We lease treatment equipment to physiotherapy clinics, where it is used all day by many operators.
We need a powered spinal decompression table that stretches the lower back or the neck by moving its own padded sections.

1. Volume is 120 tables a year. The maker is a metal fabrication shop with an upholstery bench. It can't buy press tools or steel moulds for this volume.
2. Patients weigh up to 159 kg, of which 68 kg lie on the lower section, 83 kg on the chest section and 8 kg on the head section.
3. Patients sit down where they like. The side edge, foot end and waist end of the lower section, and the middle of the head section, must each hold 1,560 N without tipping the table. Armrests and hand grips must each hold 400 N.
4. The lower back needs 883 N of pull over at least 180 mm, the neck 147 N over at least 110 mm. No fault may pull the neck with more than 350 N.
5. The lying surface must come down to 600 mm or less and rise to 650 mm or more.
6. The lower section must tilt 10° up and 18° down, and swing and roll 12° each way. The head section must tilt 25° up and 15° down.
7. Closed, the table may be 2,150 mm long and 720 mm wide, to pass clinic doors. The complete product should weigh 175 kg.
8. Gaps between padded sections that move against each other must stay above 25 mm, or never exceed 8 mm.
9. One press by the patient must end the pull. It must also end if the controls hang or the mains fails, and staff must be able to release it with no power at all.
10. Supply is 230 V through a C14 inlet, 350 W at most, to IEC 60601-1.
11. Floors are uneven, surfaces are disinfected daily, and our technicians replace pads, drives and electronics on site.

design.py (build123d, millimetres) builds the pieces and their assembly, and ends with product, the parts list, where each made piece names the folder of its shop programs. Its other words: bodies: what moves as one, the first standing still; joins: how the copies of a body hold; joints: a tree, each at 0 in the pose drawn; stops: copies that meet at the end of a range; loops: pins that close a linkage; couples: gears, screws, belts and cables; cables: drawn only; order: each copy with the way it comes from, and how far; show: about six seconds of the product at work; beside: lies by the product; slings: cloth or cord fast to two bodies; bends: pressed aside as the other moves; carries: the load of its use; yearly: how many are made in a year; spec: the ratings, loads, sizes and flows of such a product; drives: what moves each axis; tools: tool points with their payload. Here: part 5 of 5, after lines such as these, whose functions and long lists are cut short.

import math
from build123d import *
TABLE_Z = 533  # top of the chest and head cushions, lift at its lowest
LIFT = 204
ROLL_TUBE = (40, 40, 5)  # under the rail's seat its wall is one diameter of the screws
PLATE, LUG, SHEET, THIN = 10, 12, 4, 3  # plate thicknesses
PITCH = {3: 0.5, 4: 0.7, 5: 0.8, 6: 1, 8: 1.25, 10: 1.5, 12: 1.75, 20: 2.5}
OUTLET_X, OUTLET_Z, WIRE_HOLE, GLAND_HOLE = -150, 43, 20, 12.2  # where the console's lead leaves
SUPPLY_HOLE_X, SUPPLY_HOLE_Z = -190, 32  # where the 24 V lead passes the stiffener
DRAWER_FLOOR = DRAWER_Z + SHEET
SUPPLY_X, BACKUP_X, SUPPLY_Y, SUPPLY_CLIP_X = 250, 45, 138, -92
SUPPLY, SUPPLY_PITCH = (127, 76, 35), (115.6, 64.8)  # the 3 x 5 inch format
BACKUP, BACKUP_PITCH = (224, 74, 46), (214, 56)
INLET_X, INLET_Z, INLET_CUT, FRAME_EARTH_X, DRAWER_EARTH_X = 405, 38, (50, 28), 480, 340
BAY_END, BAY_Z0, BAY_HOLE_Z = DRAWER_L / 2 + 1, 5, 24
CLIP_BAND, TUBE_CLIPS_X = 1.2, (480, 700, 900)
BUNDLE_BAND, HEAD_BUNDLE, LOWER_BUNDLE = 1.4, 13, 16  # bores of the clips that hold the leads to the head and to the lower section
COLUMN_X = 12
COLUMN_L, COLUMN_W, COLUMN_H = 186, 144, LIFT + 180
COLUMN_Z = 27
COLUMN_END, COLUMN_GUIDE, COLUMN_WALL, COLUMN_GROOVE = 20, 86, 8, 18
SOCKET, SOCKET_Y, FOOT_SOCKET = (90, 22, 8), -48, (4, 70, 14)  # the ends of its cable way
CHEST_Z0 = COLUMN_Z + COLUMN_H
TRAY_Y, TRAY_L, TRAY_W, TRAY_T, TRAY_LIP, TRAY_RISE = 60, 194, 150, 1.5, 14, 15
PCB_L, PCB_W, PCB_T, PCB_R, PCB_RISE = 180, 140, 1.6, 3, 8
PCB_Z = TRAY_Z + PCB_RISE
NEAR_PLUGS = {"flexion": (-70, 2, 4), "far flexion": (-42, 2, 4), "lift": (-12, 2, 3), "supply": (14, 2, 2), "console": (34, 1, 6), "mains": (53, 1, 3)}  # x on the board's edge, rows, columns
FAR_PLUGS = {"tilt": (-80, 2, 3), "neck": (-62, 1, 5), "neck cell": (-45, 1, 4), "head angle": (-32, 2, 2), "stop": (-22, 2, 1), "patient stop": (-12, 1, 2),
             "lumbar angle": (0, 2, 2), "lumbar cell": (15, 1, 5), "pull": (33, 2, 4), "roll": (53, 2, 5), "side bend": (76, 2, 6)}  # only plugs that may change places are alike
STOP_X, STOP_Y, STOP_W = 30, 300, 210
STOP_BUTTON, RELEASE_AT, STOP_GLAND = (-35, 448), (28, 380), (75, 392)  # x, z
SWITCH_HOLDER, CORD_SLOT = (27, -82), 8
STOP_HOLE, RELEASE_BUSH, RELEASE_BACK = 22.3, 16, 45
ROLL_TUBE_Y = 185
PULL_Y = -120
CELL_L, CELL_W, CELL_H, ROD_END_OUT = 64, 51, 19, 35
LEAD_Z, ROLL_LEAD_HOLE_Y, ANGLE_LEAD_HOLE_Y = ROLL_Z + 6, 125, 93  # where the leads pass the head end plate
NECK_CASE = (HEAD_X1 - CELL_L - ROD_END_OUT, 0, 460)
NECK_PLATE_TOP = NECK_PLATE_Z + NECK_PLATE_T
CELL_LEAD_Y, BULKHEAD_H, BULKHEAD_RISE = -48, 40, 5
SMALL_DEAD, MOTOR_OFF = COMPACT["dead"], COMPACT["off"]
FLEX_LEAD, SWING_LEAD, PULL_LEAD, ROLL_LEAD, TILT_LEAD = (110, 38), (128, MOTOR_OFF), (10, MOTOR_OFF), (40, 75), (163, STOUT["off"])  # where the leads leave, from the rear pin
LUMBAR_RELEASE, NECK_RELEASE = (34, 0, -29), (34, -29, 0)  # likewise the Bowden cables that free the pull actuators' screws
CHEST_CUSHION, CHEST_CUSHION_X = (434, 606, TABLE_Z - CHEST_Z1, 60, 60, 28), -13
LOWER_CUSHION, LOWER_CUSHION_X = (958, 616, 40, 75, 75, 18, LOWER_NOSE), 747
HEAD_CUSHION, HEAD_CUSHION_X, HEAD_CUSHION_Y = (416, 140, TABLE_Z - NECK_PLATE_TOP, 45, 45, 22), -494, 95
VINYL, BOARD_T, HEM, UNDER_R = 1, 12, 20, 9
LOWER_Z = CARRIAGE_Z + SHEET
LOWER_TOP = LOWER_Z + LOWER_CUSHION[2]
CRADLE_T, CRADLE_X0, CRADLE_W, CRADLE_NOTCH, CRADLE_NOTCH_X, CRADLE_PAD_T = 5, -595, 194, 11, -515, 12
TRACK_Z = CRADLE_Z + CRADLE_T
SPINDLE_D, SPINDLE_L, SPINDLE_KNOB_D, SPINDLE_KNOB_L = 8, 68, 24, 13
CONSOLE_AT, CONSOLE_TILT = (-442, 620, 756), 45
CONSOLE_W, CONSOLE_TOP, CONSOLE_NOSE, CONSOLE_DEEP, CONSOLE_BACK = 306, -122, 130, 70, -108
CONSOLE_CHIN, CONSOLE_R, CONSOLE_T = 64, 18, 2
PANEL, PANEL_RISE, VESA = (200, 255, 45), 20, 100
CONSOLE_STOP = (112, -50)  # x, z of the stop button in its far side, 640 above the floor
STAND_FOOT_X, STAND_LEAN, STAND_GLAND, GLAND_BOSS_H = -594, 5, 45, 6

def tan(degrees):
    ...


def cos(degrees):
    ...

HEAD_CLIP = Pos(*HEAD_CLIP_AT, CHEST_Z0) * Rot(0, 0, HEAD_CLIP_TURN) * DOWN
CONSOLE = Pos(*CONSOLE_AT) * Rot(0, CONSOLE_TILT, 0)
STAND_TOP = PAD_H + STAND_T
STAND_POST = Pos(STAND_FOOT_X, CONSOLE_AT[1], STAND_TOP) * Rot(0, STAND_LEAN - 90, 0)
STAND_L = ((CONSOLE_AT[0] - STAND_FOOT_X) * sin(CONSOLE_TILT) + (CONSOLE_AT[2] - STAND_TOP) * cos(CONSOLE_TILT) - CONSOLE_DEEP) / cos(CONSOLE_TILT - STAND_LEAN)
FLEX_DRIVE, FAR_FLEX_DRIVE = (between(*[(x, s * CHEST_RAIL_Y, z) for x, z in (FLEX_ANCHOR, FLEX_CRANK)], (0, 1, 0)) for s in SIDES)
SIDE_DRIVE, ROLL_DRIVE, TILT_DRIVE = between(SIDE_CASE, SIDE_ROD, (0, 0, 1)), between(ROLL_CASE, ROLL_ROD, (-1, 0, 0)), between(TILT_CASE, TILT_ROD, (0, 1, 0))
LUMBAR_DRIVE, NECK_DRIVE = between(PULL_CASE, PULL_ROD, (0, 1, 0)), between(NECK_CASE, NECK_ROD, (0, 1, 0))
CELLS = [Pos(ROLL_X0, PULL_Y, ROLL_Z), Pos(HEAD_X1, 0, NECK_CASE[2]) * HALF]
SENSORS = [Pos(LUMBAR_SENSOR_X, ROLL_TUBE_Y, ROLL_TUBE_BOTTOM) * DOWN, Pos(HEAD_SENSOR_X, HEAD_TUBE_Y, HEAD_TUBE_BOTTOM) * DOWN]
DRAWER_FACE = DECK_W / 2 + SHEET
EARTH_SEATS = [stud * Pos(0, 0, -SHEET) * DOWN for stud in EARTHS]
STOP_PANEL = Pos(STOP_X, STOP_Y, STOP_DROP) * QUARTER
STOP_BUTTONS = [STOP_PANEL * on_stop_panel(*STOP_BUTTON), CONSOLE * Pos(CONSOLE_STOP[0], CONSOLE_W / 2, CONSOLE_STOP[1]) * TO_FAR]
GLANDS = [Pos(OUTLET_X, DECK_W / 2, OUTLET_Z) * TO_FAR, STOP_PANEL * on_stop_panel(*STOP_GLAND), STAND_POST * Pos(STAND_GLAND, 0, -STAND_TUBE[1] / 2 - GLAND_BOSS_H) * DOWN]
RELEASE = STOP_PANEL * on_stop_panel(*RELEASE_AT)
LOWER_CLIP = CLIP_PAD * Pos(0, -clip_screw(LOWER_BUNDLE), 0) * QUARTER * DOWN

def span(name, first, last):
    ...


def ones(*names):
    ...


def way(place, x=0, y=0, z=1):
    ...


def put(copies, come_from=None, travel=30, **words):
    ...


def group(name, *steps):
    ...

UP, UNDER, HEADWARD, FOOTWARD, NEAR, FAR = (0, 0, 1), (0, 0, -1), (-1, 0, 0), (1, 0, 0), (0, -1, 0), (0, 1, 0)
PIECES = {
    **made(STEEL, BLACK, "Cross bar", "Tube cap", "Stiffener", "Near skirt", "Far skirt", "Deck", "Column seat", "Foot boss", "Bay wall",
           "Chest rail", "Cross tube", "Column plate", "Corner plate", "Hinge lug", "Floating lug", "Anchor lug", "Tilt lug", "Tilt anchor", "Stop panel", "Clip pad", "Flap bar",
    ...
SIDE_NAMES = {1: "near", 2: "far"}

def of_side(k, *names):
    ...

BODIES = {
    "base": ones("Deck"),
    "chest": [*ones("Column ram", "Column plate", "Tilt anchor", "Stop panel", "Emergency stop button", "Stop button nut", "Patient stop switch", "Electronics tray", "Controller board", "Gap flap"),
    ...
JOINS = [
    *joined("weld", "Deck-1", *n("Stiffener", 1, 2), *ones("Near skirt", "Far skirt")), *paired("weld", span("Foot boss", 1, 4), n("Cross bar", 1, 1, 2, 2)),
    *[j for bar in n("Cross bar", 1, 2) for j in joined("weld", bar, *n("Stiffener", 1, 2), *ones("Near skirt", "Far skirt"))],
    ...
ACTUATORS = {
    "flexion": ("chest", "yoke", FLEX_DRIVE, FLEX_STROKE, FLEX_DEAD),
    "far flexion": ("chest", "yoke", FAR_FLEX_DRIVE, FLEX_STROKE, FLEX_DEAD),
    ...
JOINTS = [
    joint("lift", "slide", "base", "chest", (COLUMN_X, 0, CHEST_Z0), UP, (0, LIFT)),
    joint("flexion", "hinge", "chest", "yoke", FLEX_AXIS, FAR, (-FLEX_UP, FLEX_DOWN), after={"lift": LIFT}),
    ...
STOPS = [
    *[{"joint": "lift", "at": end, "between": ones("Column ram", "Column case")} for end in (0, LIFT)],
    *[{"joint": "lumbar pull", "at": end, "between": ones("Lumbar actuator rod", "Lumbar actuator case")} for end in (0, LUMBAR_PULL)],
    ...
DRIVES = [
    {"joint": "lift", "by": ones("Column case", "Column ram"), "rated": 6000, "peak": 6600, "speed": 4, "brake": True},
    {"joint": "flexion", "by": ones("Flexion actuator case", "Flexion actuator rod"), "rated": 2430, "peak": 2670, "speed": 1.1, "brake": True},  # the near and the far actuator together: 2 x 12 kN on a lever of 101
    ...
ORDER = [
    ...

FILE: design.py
    group("console", put(ones("Stand plate")), put(ones("Stand post"), UP), put(ones("Console back"), way(CONSOLE)), put(span("Rubber pad", 5, 8), UNDER), put(ones("Gland boss"), way(GLANDS[2])), put(["Cable gland-3"], way(GLANDS[2])),
          put(span("Panel spacer", 1, 4), way(CONSOLE)), put(ones("Panel computer"), way(CONSOLE), 70), put(span("Panel screw", 1, 4), way(CONSOLE, 0, 0, -1), 35),
          put(["@hood"], way(CONSOLE), 75), put(span("Console screw", 1, 4), way(CONSOLE, 0, 0, -1))),
    put(["@console"], FAR, 100),
]


def lead(d, *corners, finish="black rubber", radius=None):
    """A cable through corners (body, x, y, z), each rounded; a corner with two bodies is the free loop between them."""
    points = [Vector(*corner[-3:]) for corner in corners]
    runs = [b - a for a, b in zip(points, points[1:])]
    through = [(corners[0][0], points[0], runs[0])]
    for corner, point, a, b in zip(corners[1:], points[1:], runs, runs[1:]):
        back = (radius or BEND * d) * tan(a.get_angle(b) / 2) if len(corner) == 4 else 0.6 * min(a.length, b.length)
        through += [(corner[0], point - a.normalized() * back, a), (corner[-4], point + b.normalized() * back, b)]
    through.append((corners[-1][0], points[-1], runs[-1]))
    return {"d": d, "finish": finish, "through": [[body, [round(v, 1) for v in p], [round(v, 3) for v in run.normalized()]] for body, p, run in through]}


def on(body, *points):
    return [(body, *point) for point in points]


def spot(place, x=0, y=0, z=0):
    return tuple((place * Pos(x, y, z)).position)


def far_plug(name, lane, z):
    """Out of the board's far edge, and down between the column plate and the rail."""
    x = FAR_PLUGS[name][0]
    return on("chest", (x, TRAY_Y + PCB_W / 2, PLUG_Z), (x, lane, PLUG_Z), (x, lane, z))


def from_column(name, d):
    x = NEAR_PLUGS[name][0]
    return lead(d, *on("chest", (x, SOCKET_Y, CHEST_Z0 + SOCKET[2]), (x, SOCKET_Y, PLUG_Z), (x, TRAY_Y - PCB_W / 2, PLUG_Z)))


def clipped(name, aside, rise, turn):
    """From its plug through the lower section's clip, aside and rise from the clip's middle, to the place where it turns off."""
    x, y, z = spot(LOWER_CLIP, z=LOWER_BUNDLE / 2 + BUNDLE_BAND)
    return far_plug(name, y + aside, z + rise) + on("chest", (turn, y + aside, z + rise))


def to_head(name, aside, rise, past):
    """Likewise through the head section's clip, and on past it."""
    way_in, way_out = (spot(HEAD_CLIP, aside, along, HEAD_BUNDLE / 2 + BUNDLE_BAND - rise) for along in (-25, past))
    return far_plug(name, 168, way_in[2]) + on("chest", way_in, way_out)


def near_plug(name, y):
    x = NEAR_PLUGS[name][0]
    return on("chest", (x, TRAY_Y - PCB_W / 2, PLUG_Z), (x, y, PLUG_Z))


def from_inlet(x, y, finish):
    return lead(3, *on("base", (INLET_X + x, INLET_BACK, INLET_Z + 4), (INLET_X + x, y, INLET_Z + 4), (350, y, TERMINAL_Z), (MAINS_X, y, TERMINAL_Z)), finish=finish)


def earth_wire(*points):
    return lead(3, *on("base", *points), finish="#7fae2c plastic")


BEND, PLUG_Z, RUN_Z = 3.5, PCB_Z + PCB_T + 4, CHEST_Z0 - 13  # bend radius in diameters; heights of the plugs and of the runs under the frame
BOWDEN_R = 40  # least bend radius of the Bowden cables' conduit
MAINS_X, TERMINAL_Z, INLET_BACK = SUPPLY_X + SUPPLY[0] / 2, DRAWER_FLOOR + 10, DRAWER_FACE - 24
SOCKET_X, SOCKET_Z = COLUMN_X - COLUMN_L / 2 + FOOT_SOCKET[0], COLUMN_Z + COLUMN_END / 2
CONSOLE_LEAD = STAND_L + (CONSOLE_DEEP - CONSOLE_T - PANEL[2]) / cos(CONSOLE_TILT - STAND_LEAN)  # up the post to the panel computer's terminals
FRAME_LUG, DRAWER_LUG = (spot(seat, 18, 0, 6.9) for seat in EARTH_SEATS)
SUPPLY_LEAD_Z, ROLL_LEAD_Y = DRAWER_FLOOR + CLIP_BAND + 4, ROLL_TUBE_Y - ROLL_TUBE[0] / 2 - CLIP_BAND - 3

# Rails
#   230 V, 2 A: C14 inlet with a two-pole switch and a fuse in each lead -> medical supply in the drawer, whose 2 MOPP part mains from all that the patient touches.
#   Earth goes to the frame's stud, the drawer's stud and the supply.
#   24 V, 14.6 A: supply -> battery backup -> cable way of the column -> J1, fuse F1. Behind F2, 2 A: the console, both inclinometers, the stop circuits and the 5 V converter.
#   24 V motor rail: the same through stop relay K1. A voltage supervisor, not the controller, closes it once a resistor has charged the rail's capacitors.
#   The controller runs the lift alone, and pulses the other motors so that their sum stays under 12 A.
#   It reads every motor's current, and stops an axis that meets something, or a slide whose load cell and current disagree or pass the set pull.
#   5 V, 1 A: converter on the board. Controller, stop logic, load cell converters, RS-485 and the actuators' potentiometers.
# Stops (none needs the controller to act. A flip-flop latches each, until a new start from the console gives it a fresh edge)
#   two emergency stops in series, on the chest frame (plug J15) and the console (J2): they open K1's coil, and switch all eight bridges off, should K1's contact have welded.
#   patient's switch, plug J16: one press switches six bridges off, and makes the other two run both slides right home, so that the pull falls to nothing.
#   watchdog: does the same 1.6 s after the controller hangs or dies.
#   mains failure, plug J17: the battery carries on, and the controller runs the slides home, uphill if need be (3 kJ of the battery's 100), and levels the sections.
#   release handle: with no power at all, two Bowden cables free the pull actuators toward home only, so that the slides can be pushed home, and can't run out on a slope.
# Loads (each actuator's five-core lead carries its motor and its potentiometer; its self-locking screw is the brake)
#   lift 4.4 A, near and far flexion 5 A each: one DRV8873 each, plugs J3 to J5. The controller keeps the flexion pair in step by their potentiometers and currents.
#   head tilt 3 A, neck pull 1 A, lumbar pull 2.5 A, roll 3 A, side bend 2.5 A: one DRV8874 each, plugs J6 to J10.
#   neck and lumbar load cells: one HX711 each, plugs J11 and J12. Head and lumbar inclinometers: RS-485, plugs J13 and J14.
#   Console, 0.8 A, RS-485 and its stop button's loop: plug J2, six cores through the column and over the floor.
CABLES = [
    from_inlet(-9, SUPPLY_Y - 3, "#7a4a28 plastic"), from_inlet(9, SUPPLY_Y - 13, "#2a5fc0 plastic"),
    # the earth wires and the 24 V lead have slack for the drawer
    earth_wire((INLET_X, INLET_BACK, INLET_Z - 6), (INLET_X, SUPPLY_Y + 2, BAY_HOLE_Z + 3), (540, SUPPLY_Y + 2, BAY_HOLE_Z + 3), (540, *FRAME_LUG[1:]), FRAME_LUG),
    earth_wire(FRAME_LUG, (520, *FRAME_LUG[1:]), (520, SUPPLY_Y, BAY_HOLE_Z - 3), (376, SUPPLY_Y, BAY_HOLE_Z - 3), (376, *DRAWER_LUG[1:]), DRAWER_LUG),
    earth_wire(DRAWER_LUG, (370, *DRAWER_LUG[1:]), (370, SUPPLY_Y + 7, TERMINAL_Z), (MAINS_X, SUPPLY_Y + 7, TERMINAL_Z)),
    lead(8, *on("base", (SUPPLY_X - SUPPLY[0] / 2, SUPPLY_Y, TERMINAL_Z), (BACKUP_X + BACKUP[0] / 2, SUPPLY_Y, TERMINAL_Z))),
    # with two thin cores for the mains-good contact
    lead(8, *on("base", (BACKUP_X - BACKUP[0] / 2, SUPPLY_Y, SUPPLY_LEAD_Z), (SUPPLY_CLIP_X - 10, SUPPLY_Y, SUPPLY_LEAD_Z), (SUPPLY_CLIP_X - 33, SUPPLY_Y, BAY_HOLE_Z + 2),
                (SUPPLY_HOLE_X, SUPPLY_Y + 10, SUPPLY_HOLE_Z), (SUPPLY_HOLE_X, -20, SUPPLY_HOLE_Z), (SOCKET_X, -20, SOCKET_Z))),
    lead(6, *on("base", (SOCKET_X, 20, SOCKET_Z), (OUTLET_X, 20, OUTLET_Z), (OUTLET_X, 230, OUTLET_Z), (-210, 215, 3), (-275, 205, 3), (-410, 370, 3),
                (-440, 405, STAND_TOP + 4), (-490, 540, STAND_TOP + 4), spot(GLANDS[2], z=60), spot(STAND_POST, STAND_GLAND), spot(STAND_POST, CONSOLE_LEAD))),
    lead(4, *on("base", spot(CONSOLE, PANEL[0] / 2, 0, -35), spot(CONSOLE, CONSOLE_STOP[0], 0, CONSOLE_STOP[1]), spot(STOP_BUTTONS[1], z=-47))),
    from_column("supply", 8), from_column("console", 6), from_column("lift", 7), from_column("mains", 4),
    lead(7, *near_plug("flexion", -150), ("chest", "flexion case", *spot(FLEX_DRIVE[0], FLEX_LEAD[0], 80)), ("flexion case", *spot(FLEX_DRIVE[0], *FLEX_LEAD))),
    lead(7, *near_plug("far flexion", -70), *on("chest", (-94, -70, 472), (-94, 150, 472)), ("chest", "far flexion case", *spot(FAR_FLEX_DRIVE[0], FLEX_LEAD[0], -80)),
         ("far flexion case", *spot(FAR_FLEX_DRIVE[0], FLEX_LEAD[0], -FLEX_LEAD[1]))),
    lead(4, *far_plug("stop", 190, RUN_Z), *on("chest", spot(STOP_BUTTONS[0], STOP_BUTTON[1] - RUN_Z, 0, -37), spot(STOP_BUTTONS[0], 10, 0, -37))),
    lead(4, *far_plug("patient stop", 195, STOP_GLAND[1]), *on("chest", spot(GLANDS[1], z=-100), spot(GLANDS[1], z=40), (STOP_GLAND[0], STOP_Y + 43, 235),
                                                               spot(STOP_PANEL, *SWITCH_HOLDER, -100), spot(STOP_PANEL, *SWITCH_HOLDER, THIN / 2 - 75))),
    # to the head section
    lead(6, *to_head("tilt", 0, 3.2, 65), *on("chest", (-180, 62, RUN_Z)), ("chest", "head frame", -255, 62, 385), *on("head frame", (-300, 58, 420)),
         *on("head tilt case", spot(TILT_DRIVE[0], TILT_LEAD[0] + 30, TILT_LEAD[1]), spot(TILT_DRIVE[0], *TILT_LEAD))),
    lead(6, *to_head("neck", 0, -3.2, 96), *on("chest", (-190, MOTOR_OFF, RUN_Z), (-245, MOTOR_OFF, RUN_Z)), ("chest", "head frame", -235, MOTOR_OFF, NECK_CASE[2]),
         *on("neck pull case", spot(NECK_DRIVE[0], *PULL_LEAD))),
    lead(4, *to_head("neck cell", 4.3, 0, 104), *on("chest", (-170, CELL_LEAD_Y, RUN_Z - 8), (-242, CELL_LEAD_Y, RUN_Z)), ("chest", "head frame", -235, CELL_LEAD_Y, NECK_CASE[2]),
         *on("head frame", spot(CELLS[1], CELL_L / 2, -CELL_LEAD_Y), spot(CELLS[1], CELL_L / 2, CELL_W / 2 + 6))),
    lead(4, *to_head("head angle", -4.3, 0, 52), *on("chest", (-200, 74, RUN_Z)), ("chest", "head frame", -255, 74, 392),
         *on("head frame", (-295, 70, 430), (-400, 52, 430), spot(SENSORS[1], 0, 33, 8), spot(SENSORS[1], 0, 14, 8))),
    # to the lower section
    lead(6, *clipped("side bend", 3.1, 1.8, 126), ("chest", "yoke", 168, 168, 393), *on("yoke", (190, 165, 350)), ("yoke", "swing beam", 300, 185, 320), *on("swing beam", (368, 140, 345)),
         *on("side bend case", spot(SIDE_DRIVE[0], SWING_LEAD[0] + 28, MOTOR_OFF), spot(SIDE_DRIVE[0], *SWING_LEAD))),
    lead(6, *clipped("roll", -3.1, 1.8, 154), ("chest", "yoke", 150, 72, 345), *on("yoke", (250, 72, 358)), ("yoke", "roll frame", 318, 72, 345),
         *on("roll frame", (325, ROLL_LEAD_HOLE_Y, LEAD_Z), (385, ROLL_LEAD_HOLE_Y, LEAD_Z), (420, ROLL_LEAD_Y, LEAD_Z), (935, ROLL_LEAD_Y, LEAD_Z), (950, ROLL_LEAD_Y - 6, 375)),
         *on("roll case", spot(ROLL_DRIVE[0], ROLL_LEAD[0], ROLL_LEAD[1] + 45), spot(ROLL_DRIVE[0], *ROLL_LEAD))),
    lead(4, *clipped("lumbar angle", 5, -2.9, 160), ("chest", "yoke", 152, 58, 338), *on("yoke", (250, 58, 358)), ("yoke", "roll frame", 322, 60, 350),
         *on("roll frame", (330, ANGLE_LEAD_HOLE_Y, LEAD_Z), (385, ANGLE_LEAD_HOLE_Y, LEAD_Z), (425, 149, 420), (600, 149, 420), spot(SENSORS[0], 0, 36, 9), spot(SENSORS[0], 0, 14, 9))),
    lead(6, *clipped("pull", 0, -3.6, 147), *on("chest", (128, 60, 392), (128, -50, 392)), ("chest", "yoke", 165, -52, 345), *on("yoke", (250, -52, 358)), ("yoke", "roll frame", 318, -60, 345),
         *on("roll frame", (325, PULL_Y + MOTOR_OFF, LEAD_Z), (420, PULL_Y + MOTOR_OFF, LEAD_Z)), *on("lumbar pull case", spot(LUMBAR_DRIVE[0], *PULL_LEAD))),
    lead(4, *clipped("lumbar cell", -5, -2.9, 140), *on("chest", (117, 70, 392), (117, -62, 392)), ("chest", "yoke", 160, -64, 345), *on("yoke", (250, -64, 358)), ("yoke", "roll frame", 300, -75, 320),
         *on("roll frame", (350, PULL_Y, 370), spot(CELLS[0], CELL_L / 2, 0, -50), spot(CELLS[0], CELL_L / 2, 0, -CELL_W / 2 - 6))),
    # the Bowden cables from the release handle to the neck and lumbar actuators
    lead(5, *on("chest", spot(RELEASE, 0, 3, -RELEASE_BACK), spot(RELEASE, 0, 3, -120), (-112, 56, 386)), ("chest", "head frame", -150, -65, 355), *on("head frame", (-405, -65, 380)),
         *on("neck pull case", spot(NECK_DRIVE[0], NECK_RELEASE[0], -76), spot(NECK_DRIVE[0], *NECK_RELEASE)), radius=BOWDEN_R),
    lead(5, *on("chest", spot(RELEASE, 0, -3, -RELEASE_BACK), spot(RELEASE, 0, -3, -100), (125, 70, 360)), ("chest", "roll frame", 160, -110, 320),
         *on("lumbar pull case", spot(LUMBAR_DRIVE[0], LUMBAR_RELEASE[0], 0, -85), spot(LUMBAR_DRIVE[0], *LUMBAR_RELEASE)), radius=BOWDEN_R),
]

product = {
    "name": "Robotic spinal decompression table",
    "yearly": 120,
    "pieces": PIECES,
    "bodies": BODIES,
    "joins": JOINS,
    "joints": JOINTS,
    "stops": STOPS,
    "loops": [{"between": [f"{axis} rod", pushed], "at": list(rod.position), "axis": way(rod, 0, 1, 0)} for axis, (carrier, pushed, (case, rod), *lengths) in ACTUATORS.items()],
    "couples": [{"follows": f"{side} wedge", "drive": f"{side} spindle", "ratio": PITCH[SPINDLE_D] / 360, "between": of_side(k, "Wedge slider", "Wedge spindle")} for k, side in SIDE_NAMES.items()],
    "slings": [["Gap flap-1", "chest", "roll frame"]],
    "bends": [["Gap flap-1", copy] for copy in ones("Kingpin", "Upper king plate", "Torque tube", "Lumbar carriage", "Lower board", "Lower cover")],
    "drives": DRIVES,
    "tools": [{"on": "Lower cover-1", "at": [620, 0, LOWER_TOP], "payload_kg": 68},  # a patient of 159 kg: pelvis and legs, trunk and arms, head
              {"on": "Chest cover-1", "at": [CHEST_CUSHION_X, 0, TABLE_Z], "payload_kg": 83},
              {"on": "Cradle pad-1", "at": [-480, 0, TRACK_Z + CRADLE_PAD_T], "payload_kg": 8}],
    "carries": [{"on": ones("Lower cover"), "newtons": 670}, {"on": ones("Chest cover"), "newtons": 810}, {"on": ones("Cradle pad"), "newtons": 80}],
    "beside": ones("Stand plate"),
    "cables": CABLES,
    "order": ORDER,
    "show": [{"move": {"lift": LIFT}, "seconds": 1.2},
             {"move": {"flexion": 14, "head tilt": 20}, "seconds": 1},
             {"move": {"lumbar pull": 160, "neck pull": 100}, "seconds": 1.2},
             {"move": {"side bend": 12, "roll": 10}, "seconds": 0.9},
             {"move": {"side bend": -12, "roll": -10}, "seconds": 1.2},
             {"move": {"side bend": 0, "roll": 0, "lumbar pull": 0, "neck pull": 0, "flexion": 0, "head tilt": 0}, "seconds": 1.2}],
    "spec": {"grams": 175000,
             "volts": 230, "watts": 350,
             # 90 kg of pull on the back, from the belt to the underarm posts, and 15 kg on the neck. The belts are accessories, and are left out
             "loads": [{"on": "Belt anchor-1", "newtons": 883, "way": FOOTWARD}, {"on": "Roll core-1", "newtons": 442, "way": FOOTWARD},
                       {"on": "Wedge core-1", "newtons": 74, "way": FOOTWARD}, {"on": "Arm board-1", "newtons": 400, "way": UNDER}, {"on": "Hand grip-1", "newtons": 400, "way": UNDER},
                       # the whole patient, sitting on the side edge to get on, on the foot end, on the lower cushion's nose and on the head section
                       {"on": "Lower board-1", "newtons": 1560, "way": UNDER, "at": [LOWER_CUSHION_X, -250, LOWER_Z + BOARD_T]},
                       {"on": "Lower board-1", "newtons": 1560, "way": UNDER, "at": [1166, 0, LOWER_Z + BOARD_T]},
                       {"on": "Lower board-1", "newtons": 1560, "way": UNDER, "at": [400, 0, LOWER_Z + BOARD_T]},
                       {"on": "Neck carriage-1", "newtons": 1560, "way": UNDER, "at": [HEAD_CUSHION_X, 0, NECK_PLATE_TOP]}]},
}
